**Kick-off memo: benchtop microcentrifuge with timer**

Small teaching and clinic laboratories spin a few capped tubes many times a day. They want a single-speed mains microcentrifuge that starts by setting a time. We plan 1,500 a year.

**Work it does**
- One run takes at least four 1.5 ml tubes (body 10.8 mm, rim 13 mm, 38.4 mm below the rim) and twenty-four 0.4 ml tubes (body 5.8 mm).
- At least 7,500 x g at the tips of the 1.5 ml tubes.
- Runs of up to 4 minutes, readable to a quarter of a minute.

**Where it stands**
- Closed: at most 200 mm wide, 225 mm deep and 260 mm high, without cord. At most 5.5 kg.
- 115 V, 60 Hz, NEMA 5-15 outlet; room at 4 to 40 °C.
- Wiped with detergent or 70% ethanol. A 30 ml spill in the chamber must not reach the motor.

**Safety**
- IEC 61010-2-020 applies. Broken pieces stay inside.
- The motor can't start with the lid open. The lid stays locked until the rotor stands, also in a power cut, and opens within 2 minutes of the run's end. There must be a way to free samples by hand.

**Handling**
- One finger releases the lid, with at most 12 N. The open lid stays up by itself.
- No damage from 60 N pulling up the front of the locked lid, 100 N from a hand leaning on the closed lid, or 15 N pushing the open lid back with the machine held.
- In its carton it sees up to 5 g, any way up.

**Cost**
Factory cost of 240 US dollars, with tooling spread over three years. Processes and suppliers are open.

## Design

**What the brief turns into**

1. **Speed and radius.** At 11,500 rpm the angular speed is 1,204 rad/s. A tip 58.5 mm from the axis then sees 1,204² × 0.0585 / 9.81 = 8,600 x g.
2. **Load on a tube holder.** Three full 1.5 ml tubes of 2.8 g, with their mass near 33 mm radius, pull with 400 N. The 3.7 g holder adds 110 N. Together that is about 500 N.
3. **A loose tube.** It leaves at about 40 m/s (1,204 × 0.033) with 2 J, and a broken piece of the rotor can carry more. So the chamber gets a metal wall.

**Fitting the drive into 200 mm**

4. **Motor under the rotor.** A belt drive with the motor alongside would be lower. But the bowl's flange is 158 mm across and the motor 76 mm: together 234 mm, too much for either direction. Stacked, the machine is 178 mm square at the deck and 229.3 mm high at the button.
5. **Series motor, direct drive.** A bought 190 W motor is rated for the speed without gears. It stands on a 2 mm steel plate over four rubber isolators, so that motor and rotor can find their own centre of mass.
6. **Air.** Sixteen slots high in the rear wall give 1,300 mm². The motor's fan blows out through thirteen 2 mm slots in the base, 1,130 mm². A foam ring, squeezed from 20 to 15 mm, stops hot air from going round again.

**Two tube sizes in one small rotor**

7. **Flat holders in upright slots.** An angle rotor with 28 places for 1.5 ml tubes, and adapters for the small ones, needs a cap circle of about 60 mm radius. At 45 degrees the tips lie at 87 mm. With 5 mm from there to the bowl and 16 mm from the bowl to the outside, the machine grows to about 216 mm. Instead, tubes lie flat, stacked in six holders. A holder takes three large tubes or eight small ones; two and four of these make a set.
8. **Equal holders.** Both are 1.5 mm aluminium. The wide-hole one stands 3.5 mm taller, which replaces the metal lost to its bigger holes: both weigh 3.7 g, so either kind balances the other when empty.
9. **Rotor.** It is 7075-T6, 55 mm across and 60 mm high. Steel would store nearly three times the energy. The webs between slots neck down to 3 mm. Each carries about 1,000 N, half of it from the rotor's own metal, over 3 × 55 mm: 6 MPa.
10. **Rotor seat.** A 1:3 cone centres the rotor and an M8 thread pulls it down. The anticlockwise drive tightens a right-hand thread. A 3 mm key down the middle holds the shaft for removal.

**Keeping pieces and liquid inside**

11. **Bowl.** Spun stainless steel, 1.5 mm thick and 146 mm inside, leaves 14.5 mm beyond the tips. Spinning needs only a former, which suits the cost aim. A silicone boot rises from its floor to the motor's nose, so about 45 ml can stand in the bowl.
12. **Bowl clips.** Sealant alone shouldn't hold the bowl in a dropped carton, so two steel clips tie its floor to the deck.
13. **Lid.** Clear 5 mm polycarbonate sits inside the deck's rim with less than 1 mm at each side. A sill closes the front notch 0.3 mm below the lid, and carries the lid when someone leans on it.

**A lid that waits for the rotor**

14. **Delay lock.** A lid switch alone would let a hand in while the rotor coasts. A speed sensor needs electronics. I use a bought lock whose bolt rises when current flows and drops about 60 s after it stops, also in a power cut. A cord behind a plug in the base frees it by hand.
15. **Catch.** An acetal catch bites 2 mm over a barb on the lid. Its notch stands over the bolt only when the catch rests on the barb's stem. With the lid open, a sprung ejector as wide as the barb holds the catch back; the bolt can't rise and the motor's contact stays open.
16. **Release.** The button moves 4 mm. Its sleeve wedges the catch 0.7 mm clear of the barb, and the ejector lifts the lid.
17. **Hinge.** Thirteen knuckles run along the rear. The lid leans back at 115 degrees on a slope in the deck's rim. A push of 15 N at 180 mm is 2.7 N m over a 4 mm lever, about 670 N at the pin. That puts about 500 N on each of three M3 screws, so 9 mm washers spread it to about 10 MPa on the ABS.

**Setting a time without electronics**

18. **Clockwork timer.** The bought switch carries the motor's current and needs no circuit board. It returns at 72 degrees a minute, so 350 degrees give 4.9 minutes. Thirty ticks mark ten seconds each.

**How the pieces are made at 1,500 a year**

- *Case, corner, brackets, seam strips, base, motor plate, clips:* laser-cut steel, bent where needed. This keeps a large mould for the case out of the 240 dollars. A closed case would trap the brake's punch, so one corner is separate and spot-welded in over backing strips.
- *Deck, latch housing:* moulded flame-retardant ABS. Their bosses, pads and channels repay a tool. They need draft, and the deck needs slides for its side holes.
- *Rotor:* turned, milled, anodised and balanced.
- *Holders:* cut from aluminium sheet.
- *Lid:* routed from sheet, with round inside corners.
- *Hinge leaves, grip:* laser-cut stainless steel, curled or bent.
- *Barb, ejector, collar, ring nut, button, socket, knob bush:* turned from bar.
- *Catch, dial plate:* laser-cut flat.
- *Knob:* phenolic moulded round its brass bush.
- *Boot:* moulded silicone. *Duct:* cut from foam tube. *Springs, hinge pin:* stainless steel wire.
- *Bought:* motor, timer, lid switch, delay lock, filter, fuse holder, cord, isolators, feet and fasteners.

**Order of assembly**

1. Press nuts and studs into the base; add feet, fuse holder, release plug, cord, filter, earth leads and duct.
2. Set the isolators, then the motor on its plate.
3. Weld and coat the case; fit timer, dial and knob. Lower it over the base and screw it from below.
4. Build the latch and screw it under the deck. Seal in the bowl and fit its clips.
5. Wire up with the deck held above the case, lower it and drive four side screws.
6. Screw on the rotor; drop in the holders.
7. Fit the finished lid and screw its hinge to the deck.

**Check against the brief**

- *Tubes:* met by count; six of 1.5 ml and thirty-two of 0.4 ml, whose caps are still to be tried in the slots.
- *7,500 x g:* not shown yet; 8,600 at the rated 11,500 rpm, but the limit needs 10,710 rpm, and a series motor slows with air drag and low voltage. Its speed is to be tested with all holders full; if it falls short, the motor must be stronger.
- *4 minutes, quarter-minute reading:* met; 4.9 minutes, ten-second marks.
- *Size:* met; 182 wide over the side screws, 201 deep over knob and hinge screws, 229 high.
- *Mass:* met; 4.9 kg.
- *Supply:* met; 115 V, 60 Hz, NEMA 5-15 plug.
- *4 to 40 °C, wiping:* to be tested, with motor heating and ethanol on the lid.
- *30 ml spill:* met by volume, about 45 ml; the boot's seal is to be tested.
- *IEC 61010-2-020, broken pieces:* to be tested; a cut-out for an uneven load is missed, as told below.
- *No start with lid open, manual release:* provided; to be tested.
- *Locked until standstill, open within 2 minutes:* to be tested; the lock waits about 60 s. It measures time, not speed, so coasting must be shown to be shorter.
- *12 N release:* estimated at 9 N; to be tested.
- *Lid stays open:* met; 115 degrees, past upright.
- *60 N pull:* to be tested; the single latch sits at one corner.
- *100 N lean:* to be tested at the corners; at mid-lid about 6 MPa and 2 mm sag.
- *15 N push:* about 10 MPa under the hinge washers; to be tested. Left free, the machine tips at about 9 N (48 N × 70 mm / 390 mm).
- *5 g in the carton:* to be tested.
- *240 dollars:* not costed. Sheet steel, the spun bowl and the clockwork timer serve it.

Trade-offs I accept: there is no brake, and users must load opposite slots alike. The chamber isn't aerosol-tight; the tube caps seal the sample. A cap turned across its holder keeps the lid from latching.

What I don't accept: three full tubes facing an empty holder pull the shaft sideways with 400 N, and the machine shakes on until the timer runs out or someone turns it back. Before release the drive needs a switch that cuts the motor when it swings too far and keeps it off until reset by hand. That need is missed: the model below has no such switch. At full speed the drive's centre of mass circles only about 0.2 mm (8.4 g × 33 mm / 1.6 kg), which is less than the play a plain plunger switch would need beside the motor. Trials have to show how far the drive swings while it runs up, with even and uneven loads. From that follow the kind of switch, its place and its trip point; its reset must be within reach from outside. It adds to the cost.

design.py (build123d, millimetres) builds the pieces and their assembly, and ends with product, the parts list, where each made piece names the folder of its shop programs. Its other words: bodies: what moves as one, the first standing still; joins: how the copies of a body hold; joints: a tree, each at 0 in the pose drawn; after: joints that move first; holds_by: the pair that keeps a setting, or hand, or load; stops: copies that meet at the end of a range; followers: pushed along until they touch; springs: their two ends; cables: drawn only; order: each copy with the way it comes from, and how far; show: about six seconds of the product at work; comes_out: pulls right out; tube: a soft hose that may be pinched shut; yearly: how many are made in a year; spec: the ratings, loads, sizes and flows of such a product; aside: pushed off its place meanwhile. Part 1 of 2:

FILE: design.py
"""Benchtop microcentrifuge: six-slot rotor, clockwork timer, latched clear lid."""
from math import cos, radians, sin, sqrt, tan

from build123d import *


UP = (Align.CENTER, Align.CENTER, Align.MIN)
DOWN = (Align.CENTER, Align.CENTER, Align.MAX)
FLIP = (180, 0, 0)
DRAFT, RIB_DRAFT = 1, 0.5
M3_CLEAR, M4_CLEAR, M3_LOOSE, M4_LOOSE = 3.4, 4.5, 3.6, 5
M3_CLINCH, M4_CLINCH, STUD_D, STANDOFF_D = 4.2, 5.4, 4, 7.1  # shanks of the clinch fasteners
TAPPING_PILOT, BOSS_D, SMALL_PILOT, POST_D = 2.3, 6.5, 1.75, 5.8  # for tapping screws 2.9 and 2.2

# Base
FOOT_D, FOOT_H, FOOT_PITCH = 20, 6, 140
BASE_W, BASE_T, BASE_H, BASE_REAR_H, BASE_CORNER_GAP = 168, 1.5, 19, 38, 0.2
BASE_Z = FOOT_H + BASE_T
CORD_D, CORD_Z = 8, 27
BUSH_D, BUSH_FLATS = 15.9, 14  # standard 5/8 inch hole for a strain-relief bush
OUTLET_L, OUTLET_W, OUTLET_COUNT = 44, 2, 13  # grille under the motor's fan
DRAIN_HOLE, RELEASE_HOLE = 8.5, 6.4
FUSE_AT, FUSE_D = (30, 70), 12.5
FILTER_AT, FILTER_PITCH, FILTER_H = (-38, 68), 44, 22
EARTH_AT = [(12, 62), (52, 62)]  # one stud for the cord, one for the bonding wires

# Case
CASE_W, CASE_T, CASE_Z, CASE_H, SEAM_GAP = 172, 1.2, 20, 191, 0.3
CASE_IN = CASE_W / 2 - CASE_T
JOINT_Y = 62  # a closed sleeve traps the punch, so the right side has a second seam like the rear one
INLET_L, INLET_W, INLET_PITCH, INLET_COUNT, INLET_X, INLET_Z = 28, 3, 8, 8, 44, 175  # air slots high in the rear, behind the bowl
CORD_NOTCH_W, CORD_NOTCH_H = 18, 19
STRIP_W, STRIP_Z, STRIP_H = 24, 47, 160  # backing strip behind each seam
BRACKET_L, BRACKET_LEG, STANDOFF_H = 116, 20, 20
STANDOFF_X, STANDOFF_PITCH = 73, 96
SIDE_SCREW_Z, SIDE_SCREW_PITCH = 204, 86

# Timer
DIAL_W, DIAL_H, DIAL_T, DIAL_Z, TIMER_Z = 122, 99, 2.5, 104, 89
SCALE_R, TICK_W, TICK_DEEP = 21.5, 0.5, 0.3
TICKS = [5, 2.5, 2.5, 4, 2.5, 2.5] * 5  # lengths, one every ten seconds
TIMER_BUSH_D, TIMER_HOLE, PEG_D, PEG_DROP, TIMER_DEEP = 10, 10.2, 3, 16, 26
SPINDLE_D, SPINDLE_FLAT = 6.35, 2.4  # quarter-inch spindle with a flat
KNOB_BUSH_D, KNOB_BUSH_L, NUT_ROOM_D, NUT_ROOM_H = 15, 12, 16.5, 3
KNOB_D, KNOB_L, KNOB_GAP, KNOB_SCREW_Z = 21, 22, 0.7, 9
POINTER_BACK, POINTER_FRONT = (20, 3), (12.5, 8)  # reach and width of the tip
TIMER_TURN = 350

# Deck; its floor is also the crease round the outside
DECK_W, DECK_R, DECK_T, SKIRT_H, SKIRT_LEAN = 178, 4, 2.5, 14.5, 2
DECK_Z = CASE_Z + CASE_H + DECK_T
RIM_H, RIM_LEAN, WELL_W = 12, 13, 167.2
CASE_PLAY, PAD_PLAY, PAD_W = 1.2, 0.6, 12  # room round the case, less at the pads behind the screws
NOTCH = [(43.5, 0), (46, 5), (49, 5.5), (51.5, RIM_H)]  # half width and height, up the front notch
SPOT_D, SPOT_X = 6.4, 88.5  # seats of the screw heads
SILL_T, SILL_H = 2.4, 5.7  # closes the notch under the tongue and seats the lid's front edge
WASHER_D, WASHER_T, SPOT_REAR = 9, 0.8, 4.8  # large washers spread the open lid's pull over the rear rim

# Bowl and drive
BOWL_R, BOWL_T, BOWL_DEEP, BOWL_CORNER, FLANGE_R, FLANGE_BEND = 73, 1.5, 76, 12, 79, 2
BOWL_Z = DECK_Z - BOWL_DEEP
BOWL_HOLE, BOWL_STUD_X, STUD_FLANGE = 44, 52, 0.8
CLIP_W, CLIP_T, CLIP_BOSS, CLIP_TURNS = 16, 2, 7, (45, 225)  # two straps tie the bowl's floor to the deck
CLIP_FROM, CLIP_R, CLIP_SCREW_R, CLIP_TO = 44, 77, 88, 94  # radii of foot, riser, screw and tab
CLIP_H = BOWL_DEEP - DECK_T - CLIP_BOSS + STUD_FLANGE
MOUNT_D, MOUNT_H, MOUNT_PITCH = 15, 15, 80
PLATE_W, PLATE_T, PLATE_HOLE = 100, 2, 40
MOTOR_D, MOTOR_L, MOTOR_PCD, MOTOR_NOSE_D = 76, 107, 58, 18
SHAFT_D, CONE_L, SHAFT_THREAD, SHAFT_END = 12, 12, 8, 25  # cone 1:3 and right-hand M8, which the anticlockwise drive tightens
MOTOR_Z = BASE_Z + MOUNT_H + PLATE_T
BOOT_H, BOOT_BORE, BOOT_LIP, BOOT_GRIP = 5, 17, 2, 0.25  # rises from the bowl's floor to the motor's nose
DUCT_D, DUCT_BORE, DUCT_H = 86, 70, 20  # soft foam round the fan's outlet, free height, squeezed to 15

# Rotor and holders
ROTOR_R, ROTOR_H, ROTOR_Z, ROTOR_LAND, DISH_DEEP, HUB_R = 27.5, 60, 144, 1.5, 5, 10
PLACES, SLOT_W = 6, 14
GROOVE_R, GROOVE_W, GROOVE_T, GROOVE_Z = 19.9, 19, 1.7, 12  # the groove's section and foot
MOUTH_Y, MOUTH_Z, MOUTH_ANGLE = 7.8, 54.8, 60  # a countersink leads the holder into each side of its groove
THREAD_DEEP, CORE_D, CORE_DEEP = 28, 6.8, 32
KEY_HOLE = 3.6  # for the 3 mm key that holds the shaft while the rotor is turned on or off by hand
HOLDER_W, HOLDER_T, HOLDER_CORNER = 18.6, 1.5, 2  # edges inside the groove
WIDE_TOP, NARROW_TOP = 56, 52.5  # both stand above the rotor as a finger tab; the difference makes them weigh the same
HOLDER_R = GROOVE_R + (GROOVE_T - HOLDER_T) / 2
HOLDER_Z = GROOVE_Z - (sqrt(GROOVE_W**2 - SLOT_W**2) - sqrt(HOLDER_W**2 - SLOT_W**2)) / 2
WIDE_D, WIDE_HOLES = 11.1, [(0, 17 * i - 1) for i in range(3)]  # standard holes for 1.5 ml tubes
NARROW_D, NARROW_HOLES = 6, [(3 * (-1) ** i, 5.7 * i) for i in range(8)]  # for 0.4 ml tubes

# Lid and hinge
LID_W, LID_T, LID_TOP, LID_REAR, LID_R, LID_OPEN = 166, 5, 224.5, 76.8, 2, 115
TONGUE_W, TONGUE_Y, TONGUE_ROOT = 84, -104, 3.5
LID_HOLE, LID_RECESS, LID_RECESS_DEEP = 5.5, 7, 1.2  # loose on the studs and their flanges, so that the lid is set to its latch
GRIP_W, GRIP_T, GRIP_TOP, GRIP_UNDER = 75, 0.8, 19, 12
GRIP_GAP = LID_T + 0.4  # room for the sheet's tolerance and the adhesive
LEAF_T, KNUCKLE, KNUCKLES, KNUCKLE_GAP, KNUCKLE_ROOT, CURL = 1.5, 12.7, 13, 0.4, 3.4, 290
PIN_D, PIN_PLAY, PIN_LEAD = 3, 0.2, 0.5
HINGE_L = KNUCKLES * KNUCKLE - KNUCKLE_GAP
HINGE_Z = LID_TOP - PIN_D / 2
DECK_LEAF_R = (PIN_D + PIN_PLAY) / 2 + LEAF_T
HINGE_Y = WELL_W / 2 + (HINGE_Z - DECK_Z) * tan(radians(DRAFT)) - DECK_LEAF_R
LID_LEAF_W, LID_STUD_AT, DECK_LEAF_W, DECK_SCREW_AT, HINGE_PITCH = 21, 14.5, 9.3, 6.1, 60
DECK_LEAF = Location(Plane((0, HINGE_Y, HINGE_Z), (-1, 0, 0), (0, cos(radians(DRAFT)), -sin(radians(DRAFT)))))

# Button, measured from the lid's top
LATCH_AT = (68, -68)
BUTTON_D, BUTTON_H, BUTTON_EDGE, STROKE = 15, 4.8, 0.8, 4
COLLAR_D, COLLAR_T, COLLAR_THREAD, COLLAR_L, COLLAR_BORE = 21, 0.8, 18, 10, 15.5
RING_D, RING_T = 27, 4.5
SOCKET_D, SOCKET_T = 20, 1
SOCKET_BORE, SOCKET_HOLE, SOCKET_SHANK = 14.5, 16.5, 16.3
SLEEVE_D, SLEEVE_L, SLEEVE_BORE, SLEEVE_EDGE, GUIDE_D = 11.8, 15.2, 6.2, 0.5, 12  # the button's sleeve slides on the stem and wedges the catch back
STEM_D, STEM_TOP, BARB_D, BARB_AT, BARB_H, BARB_LEAD = 6, 4.5, 10, 19.8, 4, (0.5, 1.2)
DIMPLE_D, DIMPLE_DEEP = 6, 2.3  # room for the ejector's tip
CROSS_D, CROSS_L, CROSS_AT, WINDOW_D = 2.5, 16, 7.2, 7  # a pin hangs the barb in the collar, through a window in the sleeve
WINDOW_AT = CROSS_AT + (CROSS_D - WINDOW_D) / 2
BUTTON_SPRING = dict(wire=0.4, outer=5.5, active_coils=4.5, free_length=13, fitted_length=7.7)
BUTTON_CEILING = BUTTON_SPRING["fitted_length"] - STEM_TOP

# Latch under the deck, measured from the catch's bed; x runs left from the button's axis
LATCH_H, LATCH_T, LATCH_WALL, LATCH_PLAY, LATCH_BOSSES = 6, 3, 2, 0.3, [(-9, -10), (14, -9), (14, 9)]
LATCH_Z = DECK_Z - DECK_T - LATCH_H
LATCH = Location((*LATCH_AT, LATCH_Z), (0, 0, 192))
CATCH_L, CATCH_T, CATCH_LAND, RAMP = 39.5, 5, 0.8, 35  # the ramp's angle from upright
CATCH_BITE, CATCH_TRAVEL, CATCH_PAST = (BARB_D - STEM_D) / 2, 3, 1.2  # with no stem to rest on it runs past the lock's bolt
CATCH_SPRING = dict(wire=0.4, outer=5, active_coils=8, free_length=15, fitted_length=10)
CHANNEL_W, CHANNEL_L, CUP_D = CATCH_T + 0.7, CATCH_L + CATCH_SPRING["fitted_length"], 15
EJECTOR_H, EJECTOR_LEAD, TIP_D, TIP_H, TIP_R, SEAT_D, SEAT_DEEP = 13, (0.7, 1.7), 3.5, 2, 1.5, 8.7, 1  # the seat's rim is a drip edge
EJECTOR_RISE, EJECTOR_PAST, TAIL_D, TAIL_L, TAIL_HEAD, TAIL_THREAD = 8, 1, 4, 25, 3, 7  # its tail is a shoulder screw
EJECTOR_SPRING = dict(wire=0.7, outer=8.4, active_coils=10, free_length=33.5, fitted_length=15)
EJECTOR_Z = LID_TOP - BARB_AT - BARB_H - EJECTOR_H + SEAT_DEEP - LATCH_Z
WELL_DEEP = EJECTOR_SPRING["fitted_length"] - EJECTOR_Z
STANDPIPE_D, SUMP_X, SUMP_L, DRAIN_D, SPIGOT_D, SPIGOT_L, HOSE_D, HOSE_BORE, HOSE_Z = 6.7, 13, 7, 3.8, 6.5, 10, 8, 6, 4
SWITCH_PIN_D, SWITCH_OUT, SWITCH_RISE, SWITCH_PAST = 3.5, 4, 3, 2
SWITCH_Z = EJECTOR_Z - TAIL_L - TAIL_HEAD - SWITCH_OUT
BOLT_X, BOLT_D, BOLT_RISE, BOLT_PLAY, LOCK_Z, EAR_PITCH = 35, 3, 3, 1, -9, 24
SWITCH_BODY, LOCK_BODY = (12, 11, 22), (16, 10, 36)
DRAIN_AT, RELEASE_AT = [tuple((LATCH * Pos(x, 0)).position)[:2] for x in (SUMP_X, BOLT_X)]


def grid(x, y, z=0, turn=(0, 0, 0)):
    """Four places at the corners of a rectangle."""
    return [Location((i * x / 2, j * y / 2, z), turn) for i in (1, -1) for j in (1, -1)]


def turned(*profile):
    """A solid of revolution about z, from (radius, height) corners."""
    with BuildPart() as body:
        with BuildSketch(Plane.XZ):
            Polygon(*profile, align=None)
        revolve()
    return body.part


def ring(outside, inside, height):
    return turned((inside / 2, 0), (outside / 2, 0), (outside / 2, height), (inside / 2, height))


def make_base():
    flat = BASE_W - 4 * BASE_T
    with BuildPart() as base:
        for side, height in enumerate((BASE_H, BASE_REAR_H, BASE_H, BASE_H)):
            across = Plane.XZ.rotated((0, 0, 90 * side))
            with BuildSketch(across) as section:
                Rectangle(BASE_W / 2, 2 * BASE_T, align=Align.MIN)
                fillet(section.vertices().group_by(Axis.X)[-1].sort_by(Axis.Y)[0], 2 * BASE_T - 1e-6)
                with Locations((0, 2 * BASE_T)):
                    SlotOverall(BASE_W - 2 * BASE_T, 2 * BASE_T, mode=Mode.SUBTRACT)
            extrude(amount=flat / 2, both=True)
            with BuildSketch(across):
                with Locations((BASE_W / 2 - BASE_T, 2 * BASE_T)):
                    Rectangle(BASE_T, height - 2 * BASE_T, align=Align.MIN)
            extrude(amount=BASE_W / 2 - BASE_T - BASE_CORNER_GAP, both=True)
        extrude(base_holes(), BASE_T, mode=Mode.SUBTRACT)
        with BuildSketch(Plane.XZ.offset(-BASE_W / 2)), Locations((0, CORD_Z - FOOT_H)):
            add(bush_hole())
        extrude(amount=BASE_T, mode=Mode.SUBTRACT)
    return base.part


def bush_hole():
    with BuildSketch() as hole:
        Circle(BUSH_D / 2)
        Rectangle(BUSH_FLATS, BUSH_D + 1, mode=Mode.INTERSECT)
    return hole.sketch


FILTER_STUDS = [(FILTER_AT[0] + side * FILTER_PITCH / 2, FILTER_AT[1]) for side in (1, -1)]


def base_holes():
    with BuildSketch() as holes:
        with Locations(*grid(FOOT_PITCH, FOOT_PITCH)):
            Circle(M4_CLINCH / 2)
        with Locations(*grid(MOUNT_PITCH, MOUNT_PITCH)):
            Circle(M4_CLEAR / 2)
        with Locations(*grid(2 * STANDOFF_X, STANDOFF_PITCH)):
            Circle(M4_LOOSE / 2)
        with Locations(*EARTH_AT, *FILTER_STUDS):
            Circle(STUD_D / 2)
        with Locations(FUSE_AT):
            Circle(FUSE_D / 2)
        with Locations(DRAIN_AT):
            Circle(DRAIN_HOLE / 2)
        with Locations(RELEASE_AT):
            Circle(RELEASE_HOLE / 2)
        with GridLocations(2 * OUTLET_W, 0, OUTLET_COUNT, 1):
            SlotOverall(OUTLET_L, OUTLET_W, rotation=90)
    return holes.sketch


# On the case's inner face, z pointing inward
SIDE_SCREWS = [Location((side * CASE_IN, y * SIDE_SCREW_PITCH / 2, SIDE_SCREW_Z), (0, -90 * side, 0)) for side in (1, -1) for y in (1, -1)]


def inlet_slots():
    with BuildSketch() as slots, Locations((0, INLET_Z - CASE_Z)), GridLocations(INLET_PITCH, 0, INLET_COUNT, 1):
        SlotOverall(INLET_L, INLET_W, rotation=90)
    return slots.sketch


def case_walls():
    with BuildPart() as case:
        with BuildSketch():
            RectangleRounded(CASE_W, CASE_W, 2 * CASE_T)
            RectangleRounded(2 * CASE_IN, 2 * CASE_IN, CASE_T, mode=Mode.SUBTRACT)
            with Locations((0, CASE_IN)):
                Rectangle(SEAM_GAP, 4 * CASE_T, mode=Mode.SUBTRACT)
            with Locations((CASE_IN, JOINT_Y)):
                Rectangle(4 * CASE_T, SEAM_GAP, mode=Mode.SUBTRACT)
        extrude(amount=CASE_H)
        with Locations((0, CASE_IN)):
            Box(CORD_NOTCH_W, 4 * CASE_T, CORD_NOTCH_H, align=UP, mode=Mode.SUBTRACT)
        with BuildSketch(Plane.XZ.offset(CASE_IN)):
            with Locations((0, TIMER_Z - CASE_Z)):
                Circle(TIMER_HOLE / 2)
            with Locations((0, TIMER_Z - PEG_DROP - CASE_Z)):
                Circle(PEG_D / 2 + 0.1)
        extrude(amount=CASE_T, mode=Mode.SUBTRACT)
        with BuildSketch(Plane.XZ.offset(-CASE_W / 2)), GridLocations(2 * INLET_X, 0, 2, 1):
            add(inlet_slots())
        extrude(amount=CASE_T, mode=Mode.SUBTRACT)
        with Locations((0, 0, -CASE_Z)), Locations(*SIDE_SCREWS):
            Cylinder(M3_CLINCH / 2, 4 * CASE_T, mode=Mode.SUBTRACT)
    return case.solids().sort_by(SortBy.VOLUME)


def make_case():
    return case_walls()[-1]


def make_case_corner():
    return case_walls()[0]


def make_seam_strip():
    with BuildPart() as strip:
        with BuildSketch():
            RectangleRounded(STRIP_W, STRIP_H, 2)
        extrude(amount=CASE_T)
    return strip.part


def make_case_bracket():
    with BuildPart() as bracket:
        with BuildSketch(Plane.XZ) as section:
            Rectangle(BRACKET_LEG, BRACKET_LEG, align=Align.MIN)
            with Locations((CASE_T, CASE_T)):
                Rectangle(BRACKET_LEG, BRACKET_LEG, align=Align.MIN, mode=Mode.SUBTRACT)
            fillet(section.vertices().sort_by_distance((0, 0))[1], CASE_T)
            fillet(section.vertices().sort_by_distance((0, 0))[0], 2 * CASE_T)
        extrude(amount=BRACKET_L / 2, both=True)
        with Locations((CASE_IN - STANDOFF_X, 0, CASE_T)), GridLocations(0, STANDOFF_PITCH, 1, 2):
            Hole(STANDOFF_D / 2)
    return bracket.part


# On the deck leaf's inner face, z pointing at the bowl
HINGE_SCREWS = [DECK_LEAF * Location((i * HINGE_PITCH, -DECK_SCREW_AT, DECK_LEAF_R - LEAF_T), (180, 0, 0)) for i in (-1, 0, 1)]
CLIPS = [Location((0, 0, BOWL_Z - STUD_FLANGE), (0, 0, turn)) for turn in CLIP_TURNS]
CLIP_SCREWS = [p * Location((CLIP_SCREW_R, 0, CLIP_H - CLIP_T), FLIP) for p in CLIPS]
LATCH_SCREWS = [LATCH * Location((*p, -LATCH_T), FLIP) for p in LATCH_BOSSES]


def make_deck():
    with BuildPart() as deck:
        with BuildSketch() as crease:
            RectangleRounded(DECK_W, DECK_W, DECK_R)
        extrude(amount=RIM_H, taper=RIM_LEAN)
        fillet(deck.edges().group_by(Axis.Z)[-1], 0.8)
        extrude(crease.sketch, -SKIRT_H, taper=SKIRT_LEAN)
        # Well for the lid, and room for the case
        with BuildSketch():
            RectangleRounded(WELL_W, WELL_W, 1)
        extrude(amount=RIM_H, taper=-DRAFT, mode=Mode.SUBTRACT)
        with BuildSketch(Plane.XY.offset(-DECK_T)):
            RectangleRounded(CASE_W + CASE_PLAY, CASE_W + CASE_PLAY, 2 * CASE_T)
        extrude(amount=DECK_T - SKIRT_H, taper=-RIB_DRAFT, mode=Mode.SUBTRACT)
        with BuildSketch(Plane.XY.offset(-DECK_T)), GridLocations(CASE_W + PAD_PLAY + 2, SIDE_SCREW_PITCH, 2, 2):
            Rectangle(2, PAD_W)
        extrude(amount=DECK_T - SKIRT_H, taper=RIB_DRAFT)
        with BuildSketch(Plane.XZ.offset(WELL_W / 2 - 1)):
            Polygon(*NOTCH, *[(-x, z) for x, z in reversed(NOTCH)], align=None)
        extrude(amount=10, mode=Mode.SUBTRACT)
        with BuildSketch(), Locations((0, -WELL_W / 2)):
            Rectangle(2 * NOTCH[-1][0], SILL_T)
        extrude(amount=SILL_H, taper=DRAFT)
        # Slope on the rear rim, on which the open lid leans
        with Locations(Location((0, HINGE_Y, HINGE_Z - DECK_Z), (-LID_OPEN, 0, 0))):
            Box(HINGE_L + 0.4, 10, PIN_D + 2 * LEAF_T, align=(Align.CENTER, Align.MAX, Align.CENTER), mode=Mode.SUBTRACT)
        Hole(BOWL_R + BOWL_T + FLANGE_BEND - 0.5)
        with Locations(LATCH_AT):
            Hole(SOCKET_HOLE / 2)
        # Screw bosses for the latch and for the bowl's clips
        for places, height in ((LATCH_SCREWS, LATCH_H), (CLIP_SCREWS, CLIP_BOSS)):
            centres = [(p.position.X, p.position.Y) for p in places]
            with BuildSketch(Plane.XY.offset(-DECK_T)), Locations(*centres):
                Circle(BOSS_D / 2)
            extrude(amount=-height, taper=RIB_DRAFT)
            with BuildSketch(Plane.XY.offset(-DECK_T - height)), Locations(*centres):
                Circle(TAPPING_PILOT / 2)
            extrude(amount=height + 1, taper=RIB_DRAFT, mode=Mode.SUBTRACT)
        add(deck_side_holes(), mode=Mode.SUBTRACT)
    return deck.part


def deck_side_holes():
    with BuildPart() as holes:
        with Locations((0, 0, -DECK_Z)), Locations(*SIDE_SCREWS):
            Cylinder(M3_LOOSE / 2, 8, align=DOWN)
            with Locations((0, 0, CASE_IN - SPOT_X)):
                Cylinder(SPOT_D / 2, 6, align=DOWN)
        # The rear seats are square to the leaning screws, but their walls run level, the way the mould's slide draws
        for d, start, length in ((M3_LOOSE, 0, 10), (WASHER_D + 0.4, SPOT_REAR, 6)):
            with BuildSketch(*[Plane(Pos(0, 0, -DECK_Z) * p).offset(-start) for p in HINGE_SCREWS]):
                Circle(d / 2)
            extrude(amount=length, dir=(0, 1, 0))
    return holes.part


def make_bowl():
    top, wall = BOWL_DEEP + BOWL_T, BOWL_R + BOWL_T
    bends = {(BOWL_R, BOWL_T): BOWL_CORNER, (wall, 0): BOWL_CORNER + BOWL_T, (wall, BOWL_DEEP): FLANGE_BEND, (BOWL_R, top): FLANGE_BEND + BOWL_T}
    with BuildPart() as bowl:
        with BuildSketch(Plane.XZ) as section:
            Polygon((BOWL_HOLE / 2, 0), (wall, 0), (wall, BOWL_DEEP), (FLANGE_R, BOWL_DEEP), (FLANGE_R, top), (BOWL_R, top), (BOWL_R, BOWL_T), (BOWL_HOLE / 2, BOWL_T), align=None)
            for corner, radius in bends.items():
                fillet(section.vertices().sort_by_distance(corner)[0], radius)
        revolve()
    return bowl.part


def make_bowl_clip():
    """A Z about the bowl's axis; the origin is level with the top of its foot."""
    back, tab = CLIP_R + CLIP_T, CLIP_H - CLIP_T
    bends = {(CLIP_R, 0): CLIP_T, (back, -CLIP_T): 2 * CLIP_T, (back, tab): CLIP_T, (CLIP_R, CLIP_H): 2 * CLIP_T}
    with BuildPart() as clip:
        with BuildSketch(Plane.XZ) as section:
            Polygon((CLIP_FROM, -CLIP_T), (back, -CLIP_T), (back, tab), (CLIP_TO, tab), (CLIP_TO, CLIP_H), (CLIP_R, CLIP_H), (CLIP_R, 0), (CLIP_FROM, 0), align=None)
            for corner, radius in bends.items():
                fillet(section.vertices().sort_by_distance(corner)[0], radius)
        extrude(amount=CLIP_W / 2, both=True)
        with Locations((BOWL_STUD_X, 0)):
            Hole(M4_CLEAR / 2)
        with Locations((CLIP_SCREW_R, 0)):
            Hole(M3_LOOSE / 2)
    return clip.part


def make_boot():
    """A grommet in the bowl's floor, a thin cone, and a cuff on the motor's nose; drawn free, from the bowl's underside."""
    rim, cuff, top, under = BOWL_HOLE / 2, MOTOR_NOSE_D / 2, BOWL_T - BOOT_GRIP, BOOT_GRIP
    return turned((BOOT_BORE / 2, BOOT_H), (cuff + 1.2, BOOT_H), (rim, 3), (rim + BOOT_LIP, 2.2), (rim + BOOT_LIP, top), (rim + BOOT_GRIP, top),
                  (rim + BOOT_GRIP, under), (rim + BOOT_LIP, under), (rim + BOOT_LIP, -0.7), (rim, -1.8), (rim - 1.5, -1.8), (rim - 1.5, 2.4),
                  (cuff + 1.2, BOOT_H - 0.9), (cuff + 1.2, 0.5), (cuff + 0.3, 0.5), (BOOT_BORE / 2, 1.5))


def make_duct():
    return ring(DUCT_D, DUCT_BORE, DUCT_H)


def make_motor_plate():
    with BuildPart() as plate:
        with BuildSketch():
            RectangleRounded(PLATE_W, PLATE_W, (PLATE_W - MOUNT_PITCH) / 2)
        extrude(amount=PLATE_T)
        Hole(PLATE_HOLE / 2)
        with Locations(*grid(MOUNT_PITCH, MOUNT_PITCH), *PolarLocations(MOTOR_PCD / 2, 4)):
            Hole(M4_CLEAR / 2)
    return plate.part


MOUTHS = [p * Pos(0, side * MOUTH_Y, MOUTH_Z) for p in PolarLocations(GROOVE_R + GROOVE_T / 2, PLACES) for side in (1, -1)]


def make_rotor():
    floor, thread, core, key = ROTOR_H - DISH_DEEP, SHAFT_THREAD / 2, CORE_D / 2, KEY_HOLE / 2
    with BuildPart() as rotor:
        add(turned((SHAFT_D / 2, 0), (ROTOR_R - 0.5, 0), (ROTOR_R, 0.5), (ROTOR_R, ROTOR_H - 0.5), (ROTOR_R - 0.5, ROTOR_H), (ROTOR_R - ROTOR_LAND, ROTOR_H),
                   (HUB_R, floor), (key, floor), (key, CORE_DEEP + 0.6), (core, CORE_DEEP), (core, THREAD_DEEP), (thread, THREAD_DEEP), (thread, CONE_L)))
        with Locations(*MOUTHS):
            Cone(0, 7 * tan(radians(MOUTH_ANGLE / 2)), 7, align=UP, mode=Mode.SUBTRACT)
        with BuildSketch(), PolarLocations(ROTOR_R, PLACES):
            SlotOverall(2 * (ROTOR_R - HUB_R), SLOT_W)
        extrude(amount=ROTOR_H, mode=Mode.SUBTRACT)
        # Grooves for the holders, open at the top and round at the foot
        with BuildSketch(*[Plane.YZ.rotated((0, 0, 360 / PLACES * i)).offset(GROOVE_R) for i in range(PLACES)]):
            with Locations((0, GROOVE_Z + ROTOR_H / 2)):
                SlotCenterToCenter(ROTOR_H, GROOVE_W, rotation=90)
        extrude(amount=GROOVE_T, mode=Mode.SUBTRACT)
    return rotor.part


def holder(top, d, holes):
    with BuildPart() as slide:
        with BuildSketch() as outline:
            Rectangle(HOLDER_W, top, align=(Align.CENTER, Align.MIN))
            fillet(outline.vertices().group_by(Axis.Y)[-1], HOLDER_CORNER)
            Circle(HOLDER_W / 2)
        extrude(amount=HOLDER_T)
        with Locations(*holes):
            Hole(d / 2)
    return slide.part


def make_wide_holder():
    return holder(WIDE_TOP, WIDE_D, WIDE_HOLES)


def make_narrow_holder():
    return holder(NARROW_TOP, NARROW_D, NARROW_HOLES)


LID_STUDS = [(i * HINGE_PITCH, HINGE_Y - LID_STUD_AT) for i in (-1, 0, 1)]


def make_lid():
    with BuildPart() as lid:
        with BuildSketch() as outline:
            with Locations((0, LID_REAR)):
                Rectangle(LID_W, LID_REAR + LID_W / 2, align=(Align.CENTER, Align.MAX))
                Rectangle(TONGUE_W, LID_REAR - TONGUE_Y, align=(Align.CENTER, Align.MAX))
            roots = outline.vertices().group_by(Axis.Y)[1].sort_by(Axis.X)[1:3]
            fillet([v for v in outline.vertices() if v not in roots], LID_R)
            fillet(outline.vertices().sort_by_distance((0, -LID_W / 2))[:2], TONGUE_ROOT)
        extrude(amount=LID_T)
        with Locations((0, 0, LID_T)), Locations(*LID_STUDS):
            CounterBoreHole(LID_HOLE / 2, LID_RECESS / 2, LID_RECESS_DEEP)
        with Locations(LATCH_AT):
            Hole(COLLAR_THREAD / 2 + 0.1)
    return lid.part


def leaf_outline(fixed, unrolled=0):
    """The fixed leaf has the inner knuckles and the holes; the fingers end over the pin, or run on by their unrolled length."""
    with BuildSketch() as outline:
        with Locations((0, -KNUCKLE_ROOT)):
            Rectangle(HINGE_L, (DECK_LEAF_W if fixed else LID_LEAF_W) - KNUCKLE_ROOT, align=(Align.CENTER, Align.MAX))
            with GridLocations(2 * KNUCKLE, 0, KNUCKLES // 2 + (not fixed), 1):
                Rectangle(KNUCKLE - KNUCKLE_GAP, KNUCKLE_ROOT + unrolled, align=(Align.CENTER, Align.MIN))
        fillet(outline.vertices().group_by(Axis.Y)[1].filter_by_position(Axis.X, 1 - HINGE_L / 2, HINGE_L / 2 - 1), 0.5)
        if fixed:
            with Locations((0, -DECK_SCREW_AT)), GridLocations(HINGE_PITCH, 0, 3, 1):
                Circle(3.2 / 2, mode=Mode.SUBTRACT)
    return outline.sketch


def leaf(bore, outline):
    """A hinge leaf about its pin, which lies along x."""
    with BuildPart() as part:
        with BuildSketch(Plane.XY.offset(bore / 2)):
            add(outline)
        extrude(amount=LEAF_T)
        revolve(part.faces().group_by(Axis.Y)[-1], -Axis.X, CURL)
    return part.part


def make_lid_leaf():
    return leaf(PIN_D, leaf_outline(fixed=False))


def make_deck_leaf():
    return leaf(PIN_D + PIN_PLAY, leaf_outline(fixed=True))


def make_hinge_pin():
    with BuildPart() as pin:
        Cylinder(PIN_D / 2, HINGE_L, rotation=(0, 90, 0))
        chamfer(pin.edges().filter_by(GeomType.CIRCLE), PIN_LEAD)
    return pin.part


def make_grip():
    """A channel over the lid's tongue; the origin is on its lower leg, at the tongue's end."""
    with BuildPart() as grip:
        with BuildSketch(Plane.YZ):
            with Locations((-2 * GRIP_T, -GRIP_T)):
                RectangleRounded(2 * GRIP_TOP, GRIP_GAP + 2 * GRIP_T, 2 * GRIP_T, align=Align.MIN)
            with Locations((-GRIP_T, 0)):
                RectangleRounded(2 * GRIP_TOP, GRIP_GAP, GRIP_T, align=Align.MIN, mode=Mode.SUBTRACT)
            with Locations((GRIP_TOP, 0), (GRIP_UNDER, -GRIP_GAP)):
                Rectangle(2 * GRIP_TOP, GRIP_GAP + 2 * GRIP_T, align=Align.MIN, mode=Mode.SUBTRACT)
        extrude(amount=GRIP_W / 2, both=True)
    return grip.part


def cross_drilled(body, d, depth):
    with BuildPart() as part:
        add(body)
        with Locations(Location((0, 0, -depth), (90, 0, 0))):
            Cylinder(d / 2, COLLAR_D, mode=Mode.SUBTRACT)
    return part.part


def make_collar():
    thread, guide = COLLAR_THREAD / 2, GUIDE_D / 2
    return cross_drilled(turned((COLLAR_BORE / 2, COLLAR_T), (COLLAR_D / 2, COLLAR_T), (COLLAR_D / 2, 0), (thread, 0), (thread, 0.7 - COLLAR_L),
                                (thread - 0.7, -COLLAR_L), (guide, -COLLAR_L), (guide, -STROKE), (COLLAR_BORE / 2, -STROKE)), CROSS_D, CROSS_AT)


def make_ring_nut():
    return ring(RING_D, COLLAR_THREAD, RING_T)  # knurled rim, M18 x 1, locked with a drop of silicone


def make_button():
    sleeve, bore = SLEEVE_D / 2, SLEEVE_BORE / 2
    with BuildPart() as button:
        add(turned((0, BUTTON_H), (BUTTON_D / 2, BUTTON_H), (BUTTON_D / 2, 0), (sleeve, 0), (sleeve, SLEEVE_EDGE / tan(radians(RAMP)) - SLEEVE_L),
                   (sleeve - SLEEVE_EDGE, -SLEEVE_L), (bore, -SLEEVE_L), (bore, BUTTON_CEILING), (0, BUTTON_CEILING)))
        fillet(button.edges().sort_by(Axis.Z)[-1], BUTTON_EDGE)
    return cross_drilled(button.part, WINDOW_D, WINDOW_AT)


def make_barb():
    head, end, dimple = BARB_D / 2, -BARB_AT - BARB_H, DIMPLE_D / 2
    return cross_drilled(turned((0, -STEM_TOP), (STEM_D / 2, -STEM_TOP), (STEM_D / 2, -BARB_AT), (head, -BARB_AT), (head, end + BARB_LEAD[1]),
                                (head - BARB_LEAD[0], end), (dimple, end), (dimple, end + DIMPLE_DEEP), (0, end + DIMPLE_DEEP)), CROSS_D, CROSS_AT)


def make_ejector():
    """As wide as the barb, so that it holds the catch back while the lid is open; the origin is on its spring's seat."""
    head, top = BARB_D / 2, EJECTOR_H - SEAT_DEEP
    with BuildPart() as ejector:
        add(turned((0, 0), (SEAT_D / 2, 0), (SEAT_D / 2, -SEAT_DEEP), (head, -SEAT_DEEP), (head, top - EJECTOR_LEAD[1]), (head - EJECTOR_LEAD[0], top),
                   (TIP_D / 2, top), (TIP_D / 2, top + TIP_H), (0, top + TIP_H)))
        fillet(ejector.edges().sort_by(Axis.Z)[-1], TIP_R)
        Cylinder(3 / 2, TAIL_THREAD + 1, align=UP, mode=Mode.SUBTRACT)  # M3
        Cylinder(2.5 / 2, TAIL_THREAD + 2.5, align=UP, mode=Mode.SUBTRACT)
    return ejector.part


def spring(size):
    return ring(size["outer"], size["outer"] - 2 * size["wire"], size["fitted_length"])


def make_button_spring():
    return spring(BUTTON_SPRING)


def make_catch_spring():
    return spring(CATCH_SPRING)


def make_ejector_spring():
    return spring(EJECTOR_SPRING)


def make_socket():
    body = SOCKET_SHANK / 2
    return turned((SOCKET_BORE / 2, -DECK_T), (body, -DECK_T), (body, 0), (SOCKET_D / 2, 0), (SOCKET_D / 2, SOCKET_T), (SOCKET_BORE / 2, SOCKET_T))


def make_catch():
    """Its nose rests on the stem, over the barb, and only there does its notch stand over the lock's bolt. Fitted with silicone grease."""
    nose, top = STEM_D / 2, LATCH_H - LATCH_PLAY
    with BuildPart() as catch:
        with BuildSketch():
            Polygon((nose, 0), (CATCH_L, 0), (CATCH_L, top), (nose + (top - CATCH_LAND) * tan(radians(RAMP)), top), (nose, CATCH_LAND), align=None)
            with Locations((SUMP_X + (CATCH_PAST - CATCH_TRAVEL) / 2, 0)):  # tab that ends the travel and sheds drips into the sump
                Rectangle(SUMP_L - CATCH_TRAVEL - CATCH_PAST, top)
            with Locations((BOLT_X, 0)):
                Rectangle(BOLT_D + BOLT_PLAY, 2 * BOLT_RISE, mode=Mode.SUBTRACT)
        extrude(amount=CATCH_T)
    return catch.part


def keyhole(d, width, length, wall=0):
    with BuildSketch() as outline:
        Circle(d / 2 + wall)
        Rectangle(length + wall, width + 2 * wall, align=(Align.MIN, Align.CENTER))
    return outline.sketch


def housing_room():
    """The wet side: the catch's channel, and under it the well that centres the barb, with a trench to the sump."""
    bore = BARB_D + 2 * LATCH_PLAY
    with BuildPart() as room:
        with BuildSketch(Plane.XY.offset(LATCH_H)):
            add(keyhole(CUP_D, CHANNEL_W, CHANNEL_L))
        extrude(amount=-LATCH_H, taper=RIB_DRAFT)
        with BuildSketch():
            add(keyhole(bore, 3, SUMP_X))
            with Locations((SUMP_X, 0)):
                Rectangle(SUMP_L, CHANNEL_W - LATCH_PLAY)
        extrude(amount=-WELL_DEEP, taper=RIB_DRAFT)
        Cone(BARB_D / 2, BARB_D / 2 + 1.5, 1.5, align=DOWN)
        with BuildSketch(Plane.XY.offset(-WELL_DEEP)):  # standpipe that keeps liquid off the switch and stops the ejector
            Circle(STANDPIPE_D / 2)
        extrude(amount=WELL_DEEP + EJECTOR_Z - EJECTOR_PAST, taper=RIB_DRAFT, mode=Mode.SUBTRACT)
    return room.part


SWITCH_EARS = [(0, side * EAR_PITCH / 2) for side in (1, -1)]
LOCK_EARS = [(BOLT_X + side * EAR_PITCH / 2, 0) for side in (1, -1)]


def make_latch_housing():
    bottom = -WELL_DEEP - LATCH_WALL
    with BuildPart() as housing:
        with BuildSketch():
            Polygon(*LATCH_BOSSES, SWITCH_EARS[0], (-6, 3), align=None)
            Polygon(LATCH_BOSSES[0], SWITCH_EARS[1], LATCH_BOSSES[1], (0, 0), align=None)
            offset(amount=4)
            add(keyhole(CUP_D, CHANNEL_W, CHANNEL_L, LATCH_WALL))
        extrude(amount=-LATCH_T)
        extrude(keyhole(CUP_D, CHANNEL_W, CHANNEL_L, LATCH_WALL), LATCH_H, taper=DRAFT)
        extrude(keyhole(BARB_D + 2 * LATCH_PLAY, CHANNEL_W - LATCH_PLAY, SUMP_X + SUMP_L / 2, LATCH_WALL), bottom, taper=RIB_DRAFT)
        with BuildSketch(Plane.XY.offset(bottom)), Locations((SUMP_X, 0)):
            Circle(SPIGOT_D / 2)
        extrude(amount=-SPIGOT_L, taper=DRAFT)
        # Posts for the lid switch, and for the lock and its bolt
        for ears, more, end in ((SWITCH_EARS, [], SWITCH_Z), (LOCK_EARS, [(BOLT_X, 0)], LOCK_Z)):
            with BuildSketch(), Locations(*ears, *more):
                Circle(POST_D / 2)
            extrude(amount=end, taper=DRAFT)
            with BuildSketch(Plane.XY.offset(end)), Locations(*ears):
                Circle(SMALL_PILOT / 2)
            extrude(amount=5.5, taper=RIB_DRAFT, mode=Mode.SUBTRACT)
        add(housing_room(), mode=Mode.SUBTRACT)
        # Guides for the ejector's tail and the lock's bolt, and the drain
        for x, d, top in ((0, TAIL_D + 0.3, EJECTOR_Z - EJECTOR_PAST), (BOLT_X, BOLT_D + 0.25, 0), (SUMP_X, DRAIN_D, -WELL_DEEP)):
            with BuildSketch(Plane.XY.offset(top)), Locations((x, 0)):
                Circle(d / 2)
            extrude(amount=bottom - SPIGOT_L - top, taper=-RIB_DRAFT, mode=Mode.SUBTRACT)
        with Locations(*LATCH_BOSSES):
            Hole(M3_CLEAR / 2)
    return housing.part


def make_dial_plate():
    with BuildPart() as dial:
        with BuildSketch(), Locations((0, DIAL_Z - TIMER_Z)):
            RectangleRounded(DIAL_W, DIAL_H, 0.8)
        extrude(amount=DIAL_T)
        Hole(TIMER_HOLE / 2)
        with BuildSketch(Plane.XY.offset(DIAL_T)):
            Circle(SCALE_R + TICK_W / 2)
            Circle(SCALE_R - TICK_W / 2, mode=Mode.SUBTRACT)
            for place, length in zip(PolarLocations(SCALE_R, len(TICKS), 90), TICKS):
                with Locations(place):
                    Rectangle(length, TICK_W, align=(Align.MIN, Align.CENTER))
        extrude(amount=-TICK_DEEP, mode=Mode.SUBTRACT)
    return dial.part


def make_knob():
    with BuildPart() as knob:
        with BuildSketch():
            Circle(KNOB_D / 2)
        extrude(amount=KNOB_L, taper=DRAFT)
        for z, (reach, tip), root in ((0, POINTER_BACK, 9), (KNOB_L - 1, POINTER_FRONT, 8.4)):
            with BuildSketch(Plane.XY.offset(z)):
                Polygon((root, 4.5), (tip / 2, reach), (-tip / 2, reach), (-root, 4.5), align=None)
        loft(ruled=True)
        with Locations((0, 0, KNOB_L)):
            Hole(KNOB_D / 2 - 2, 0.6)
        Cylinder(NUT_ROOM_D / 2, NUT_ROOM_H, align=UP, mode=Mode.SUBTRACT)
        Cylinder(KNOB_BUSH_D / 2, NUT_ROOM_H + KNOB_BUSH_L, align=UP, mode=Mode.SUBTRACT)
        with Locations(Location((0, 0, KNOB_SCREW_Z), (90, 0, 0))):  # way in for the set screw
            Cylinder(M4_CLEAR / 2, KNOB_D, align=UP, mode=Mode.SUBTRACT)
    return knob.part


def make_knob_bush():
    """Knurled and moulded into the knob; it takes the spindle and the M4 set screw."""
    with BuildPart() as bush:
        add(ring(KNOB_BUSH_D, SPINDLE_D, KNOB_BUSH_L))
        with Locations(Location((0, 0, KNOB_SCREW_Z - NUT_ROOM_H), (90, 0, 0))):
            Cylinder(2, KNOB_BUSH_D, align=UP, mode=Mode.SUBTRACT)
    return bush.part


# Bought parts: plain outlines of typical units, without vents or insides

def pan_screw(d, length, head, high, point=0.4):
    with BuildPart() as screw:
        add(turned((0, -length), (d / 2 - min(point, 0.4 * d), -length), (d / 2, point - length), (d / 2, 0), (head / 2, 0),
                   (head / 2, 0.45 * high), (0.42 * head, 0.8 * high), (0.29 * head, high), (0, high)))
        with Locations((0, 0, high)), PolarLocations(0, 2, angular_range=180):
            Box(d, d / 4, 1.2 * high, mode=Mode.SUBTRACT)
    return screw.part


def hex_nut(d, flats, height):
    with BuildPart() as nut:
        with BuildSketch():
            RegularPolygon(flats / 2, 6, major_radius=False)
            Circle(d / 2, mode=Mode.SUBTRACT)
        extrude(amount=height)
    return nut.part


def set_screw():
    with BuildPart() as screw:
        Cylinder(2, 6, align=DOWN)
        with BuildSketch():
            RegularPolygon(1, 6, major_radius=False)
        extrude(amount=-2.3, mode=Mode.SUBTRACT)
    return screw.part


def clinch_nut(d, shank, outside, height):
    return turned((d / 2, -0.9), (shank / 2, -0.9), (shank / 2, 0), (outside / 2, 0), (outside / 2, height), (d / 2, height))


def stud(length):
    return turned((0, 0), (2, 0), (2, length - 0.5), (1.5, length), (0, length))


def weld_stud():
    return turned((0, 0), (2.75, 0), (2.75, STUD_FLANGE), (2, STUD_FLANGE), (2, 10), (0, 10))


def shoulder_screw():
    with BuildPart() as screw:
        add(turned((0, TAIL_THREAD), (1.5, TAIL_THREAD), (1.5, 0), (TAIL_D / 2, 0), (TAIL_D / 2, -TAIL_L), (3.5, -TAIL_L), (3.5, -TAIL_L - TAIL_HEAD), (0, -TAIL_L - TAIL_HEAD)))
        with BuildSketch(Plane.XY.offset(-TAIL_L - TAIL_HEAD)):
            RegularPolygon(1, 6, major_radius=False)
        extrude(amount=2, mode=Mode.SUBTRACT)
    return screw.part


def release_plug():
    r = RELEASE_HOLE / 2
    return turned((0, -1.5), (r + 2, -1.5), (r + 2, 0), (r, 0), (r, BASE_T), (r + 0.4, BASE_T), (r - 0.5, 5), (0, 5))


def foot():
    return turned((2.1, 0), (FOOT_D / 2, 0), (FOOT_D / 2 - 1, -FOOT_H), (4.5, -FOOT_H), (4.5, -2), (2.1, -2))


def isolator():
    return turned((2, 0), (MOUNT_D / 2, 0), (MOUNT_D / 2, MOUNT_H), (2, MOUNT_H), (2, MOUNT_H + 10), (0, MOUNT_H + 10), (0, 5.5), (2, 5.5))


def ring_terminal():
    with BuildPart() as lug:
        with BuildSketch():
            Circle(4)
            Rectangle(12, 3, align=(Align.MIN, Align.CENTER))
            Circle(2.15, mode=Mode.SUBTRACT)
        extrude(amount=0.8)
        with Locations((10, 0)):
            Box(5, 3, 3, align=UP)
    return lug.part


def with_tabs(body, places):
    """A unit with its 4.8 mm blade terminals, which point along z of their places."""
    with BuildPart() as unit:
        add(body)
        with Locations(*places):
            Box(0.8, 4.8, 6, align=UP)
    return unit.part


MOTOR_TABS = [Pos(MOTOR_D / 2 + 4, y, 35) for y in (-8, 0, 8)]  # live, neutral, earth
SHAFT_Z = ROTOR_Z - MOTOR_Z


def motor():
    with BuildPart() as stator:
        add(turned((0, 0), (MOTOR_D / 2, 0), (MOTOR_D / 2, MOTOR_L - 3), (MOTOR_D / 2 - 3, MOTOR_L), (MOTOR_NOSE_D / 2, MOTOR_L),
                   (MOTOR_NOSE_D / 2, SHAFT_Z - 1), (SHAFT_D / 2 + 0.05, SHAFT_Z - 1), (SHAFT_D / 2 + 0.05, 10), (0, 10)))
        with PolarLocations(MOTOR_PCD / 2, 4):
            Cylinder(2, 8, align=UP, mode=Mode.SUBTRACT)
        with Locations((MOTOR_D / 2, 0, 35)):
            Box(14, 24, 14, align=DOWN)
    return with_tabs(stator.part, MOTOR_TABS)


def motor_shaft():
    root, thread, seat = SHAFT_D / 2, SHAFT_THREAD / 2, CONE_L - 1.5
    with BuildPart() as shaft:
        add(turned((0, 10 - SHAFT_Z), (root, 10 - SHAFT_Z), (root, 0), (root - (root - thread) * seat / CONE_L, seat), (3.2, seat),
                   (3.2, CONE_L + 1), (thread, CONE_L + 1), (thread, SHAFT_END), (0, SHAFT_END)))
        with BuildSketch(Plane.XY.offset(SHAFT_END)):
            RegularPolygon(1.5, 6, major_radius=False)
        extrude(amount=-4, mode=Mode.SUBTRACT)
    return shaft.part


TIMER_TABS = [Location((side * 24.5, 0, -18), (0, 90 * side, 0)) for side in (-1, 1)]


def timer():
    with BuildPart() as clock:
        add(turned((0, -TIMER_DEEP), (25, -TIMER_DEEP), (25, 0), (TIMER_BUSH_D / 2, 0), (TIMER_BUSH_D / 2, 6.5), (3.2, 6.5), (3.2, -10), (0, -10)))
        with Locations((0, -PEG_DROP)):
            Cylinder(PEG_D / 2, 1, align=UP)
    return with_tabs(clock.part, TIMER_TABS)


def timer_spindle():
    with BuildPart() as spindle:
        with Locations((0, 0, -10)):
            Cylinder(SPINDLE_D / 2 - 0.02, 29, align=UP)
        with Locations((0, -SPINDLE_FLAT - 1, 7)):
            Box(SPINDLE_D, 2, 12, align=UP, mode=Mode.SUBTRACT)
    return spindle.part


SWITCH_TABS = [Location((x, 0, -SWITCH_BODY[2]), FLIP) for x in (4, -4)]
LOCK_TABS = [Location((x, y, -LOCK_BODY[2]), (180, 0, 90)) for x, y in ((-5.5, -3.5), (-5.5, 3.5), (5.5, 0))]  # live in, live out, neutral of the coil
BOLT_L = LOCK_BODY[2] + 6 - LOCK_Z  # its tail stands out below and takes the release cord


def latch_unit(size, pin, deep, tabs):
    """The body of the lid switch or the delay lock, hanging by two ears."""
    with BuildPart() as body:
        Box(*size, align=DOWN)
        with BuildSketch():
            SlotCenterToCenter(EAR_PITCH, 6)
        extrude(amount=-2)
        with GridLocations(EAR_PITCH, 0, 2, 1):
            Hole(1.25)
        Hole(pin / 2 + 0.03, deep)
    return with_tabs(body.part, tabs)


def unit_pin(d, length):
    return turned((0, 0), (d / 2 - 0.2, 0), (d / 2, -0.2), (d / 2, -length), (0, -length))


FILTER_TABS = [Pos(x, y, FILTER_H) for y in (6, -6) for x in (10, -10)]  # live in, neutral in, live out, neutral out
FUSE_TABS = [Pos(x, 0, 32) for x in (3, -3)]


def mains_filter():
    with BuildPart() as can:
        Box(32, 22, FILTER_H, align=UP)
        with BuildSketch():
            SlotCenterToCenter(FILTER_PITCH, 8)
        extrude(amount=1)
        with GridLocations(FILTER_PITCH, 0, 2, 1):
            Hole(M4_CLEAR / 2)
    return with_tabs(can.part, FILTER_TABS)

def fuse_holder():
    r = FUSE_D / 2
    return with_tabs(turned((0, -3.5), (7.5, -3.5), (7.5, 0), (r, 0), (r, BASE_T), (r + 0.4, BASE_T), (r - 0.3, 5), (r - 0.3, 32), (0, 32)), FUSE_TABS)


def cord_bush():
    r = BUSH_D / 2
    with BuildPart() as bush:
        add(turned((0, 0), (r, 0), (r, -BASE_T), (r + 0.5, -BASE_T), (r - 0.5, -7), (0, -7)))
        Box(BUSH_FLATS, 2 * BUSH_D, 20, mode=Mode.INTERSECT)
        add(turned((0, 0), (r + 0.6, 0), (r + 0.6, 3), (r - 1, 5), (0, 5)))
        Hole(CORD_D / 2)
    return bush.part


def plug():
    with BuildPart() as body:
        for x, size in ((0, (12, 12)), (14, (24, 21)), (36, (26, 24))):
            with BuildSketch(Plane.YZ.offset(x)):
                RectangleRounded(*size, 5)
        loft(ruled=True)
        with Locations((44, 6.35, -4), (44, -6.35, -4)):
            Box(16, 1.5, 6.35)
        with Locations((45, 0, 7.9)):
            Cylinder(2.4, 19, rotation=(0, 90, 0))
    return body.part


def tube():
    """A capped 1.5 ml tube, from the underside of its rim."""
    with BuildPart() as vessel:
        add(turned((0, -2.4), (6.2, -2.4), (6.2, -1.2), (6.5, -1.2), (6.5, 0), (5.4, 0), (5.4, 20.4), (1.8, 37.6), (1, 38.4), (0, 38.4)))
        with Locations((0, 0, -1.8)):
            Box(4, 16.6, 1.2)
    return vessel.part


BASE = Pos(0, 0, FOOT_H)
MOTOR = Pos(0, 0, MOTOR_Z)
FILTER, FUSE = Pos(*FILTER_AT, BASE_Z), Pos(*FUSE_AT, FOOT_H)
TIMER = Location((0, -CASE_IN, TIMER_Z), (90, 0, 0))
KNOB = TIMER * Pos(0, 0, CASE_T + DIAL_T + KNOB_GAP)
ROTOR = Location((0, 0, ROTOR_Z), (0, 0, 90))
SLOTS = [ROTOR * Rot(0, 0, 360 / PLACES * i) * Location(Plane.YZ) * Pos(0, HOLDER_Z, HOLDER_R) for i in range(PLACES)]
TUBES = [SLOTS[i] * Pos(*WIDE_HOLES[-1]) for i in (5, 2)]
BUTTON = Pos(*LATCH_AT, LID_TOP)
EJECTOR = LATCH * Pos(0, 0, EJECTOR_Z)
SWITCH, LOCK = LATCH * Location((0, 0, SWITCH_Z), (0, 0, 90)), LATCH * Pos(BOLT_X, 0, LOCK_Z)
BOLT = LATCH * Pos(BOLT_X, 0, -LATCH_PLAY)
CATCH_SEAT = LATCH * Location((CATCH_L, 0, LATCH_H / 2), (0, 90, 0))
CLIP_STUDS = [p * Location((BOWL_STUD_X, 0, STUD_FLANGE), FLIP) for p in CLIPS]
EARTH_STUDS = [Location((CASE_IN, 25, 180), (0, -90, 0)), Location((BOWL_STUD_X, 0, BOWL_Z), FLIP)]  # case, in reach from the open top; bowl
LUGS = [Location((*EARTH_AT[i], BASE_Z + z), (0, 0, turn)) for i, z, turn in ((0, 0, 180), (1, 0, 190), (1, 0.8, -70))]
LUGS += [EARTH_STUDS[i] * Location((0, 0, STUD_FLANGE + z), (0, 0, turn)) for i, z, turn in ((0, 0, 145), (0, 0.8, 215), (1, 0, 90))]
PLUG = Location((322, 97, 12), (0, 0, 165))

if __name__ == "__main__":
    m4_screw, tapping_screw, lock_nut = pan_screw(4, 6, 8, 3.1), pan_screw(2.9, 9.5, 5.5, 2.4, 2.3), hex_nut(4, 7, 5)
    assembly = Compound(children=[
        BASE * make_base(),  # Base-1
        *[p * clinch_nut(4, M4_CLINCH, 7.9, 2) for p in grid(FOOT_PITCH, FOOT_PITCH, BASE_Z)],  # Foot nut
        *[p * foot() for p in grid(FOOT_PITCH, FOOT_PITCH, FOOT_H)],  # Foot
        *[p * m4_screw for p in grid(FOOT_PITCH, FOOT_PITCH, FOOT_H - 2, FLIP)],  # Foot screw
        *[Pos(*p, FOOT_H) * stud(10) for p in EARTH_AT + FILTER_STUDS],  # Base stud
        FILTER * mains_filter(),  # Mains filter-1
        *[Pos(*p, BASE_Z + 1) * lock_nut for p in FILTER_STUDS],  # Filter nut
        FUSE * fuse_holder(),  # Fuse holder-1
        Location((0, BASE_W / 2, CORD_Z), (-90, 0, 0)) * cord_bush(),  # Cord bush-1
        PLUG * plug(),  # Plug-1
        Pos(*RELEASE_AT, FOOT_H) * release_plug(),  # Release plug-1
        Pos(0, 0, BASE_Z) * make_duct(),  # Duct-1
        *[p * isolator() for p in grid(MOUNT_PITCH, MOUNT_PITCH, BASE_Z)],  # Isolator
        *[p * m4_screw for p in grid(MOUNT_PITCH, MOUNT_PITCH, FOOT_H, FLIP)],  # Isolator screw
        MOTOR * Pos(0, 0, -PLATE_T) * make_motor_plate(),  # Motor plate-1
        *[p * lock_nut for p in grid(MOUNT_PITCH, MOUNT_PITCH, MOTOR_Z)],  # Isolator nut
        MOTOR * motor(),  # Motor-1
        ROTOR * motor_shaft(),  # Motor shaft-1
        *[MOTOR * p * Location((0, 0, -PLATE_T), FLIP) * pan_screw(4, 8, 8, 3.1) for p in PolarLocations(MOTOR_PCD / 2, 4)],  # Motor screw
        Pos(0, 0, CASE_Z) * make_case(),  # Case-1
        Pos(0, 0, CASE_Z) * make_case_corner(),  # Case corner-1
        *[Rot(0, 0, turn) * Location((x, CASE_IN, STRIP_Z + STRIP_H / 2), (90, 0, 0)) * make_seam_strip() for turn, x in ((0, 0), (-90, -JOINT_Y))],  # Seam strip
        *[Rot(0, 0, turn) * Pos(-CASE_IN, 0, BASE_Z + STANDOFF_H - CASE_T) * make_case_bracket() for turn in (0, 180)],  # Case bracket
        *[p * ring(STANDOFF_D, 4, STANDOFF_H) for p in grid(2 * STANDOFF_X, STANDOFF_PITCH, BASE_Z + STANDOFF_H, FLIP)],  # Standoff
        *[p * pan_screw(4, 8, 8, 3.1) for p in grid(2 * STANDOFF_X, STANDOFF_PITCH, FOOT_H, FLIP)],  # Case screw
        *[p * clinch_nut(3, M3_CLINCH, 6.3, 1.5) for p in SIDE_SCREWS],  # Case nut
        *[p * weld_stud() for p in EARTH_STUDS + CLIP_STUDS],  # Weld stud
        *[p * ring_terminal() for p in LUGS],  # Earth terminal
        *[LUGS[i] * Pos(0, 0, 0.8) * lock_nut for i in (0, 2, 4, 5)],  # Earth nut
        TIMER * timer(),  # Timer-1
        TIMER * timer_spindle(),  # Timer spindle-1
        TIMER * Pos(0, 0, CASE_T) * make_dial_plate(),  # Dial plate-1
        TIMER * Pos(0, 0, CASE_T + DIAL_T) * hex_nut(TIMER_BUSH_D, 13, 2),  # Timer nut-1
        KNOB * make_knob(),  # Knob-1
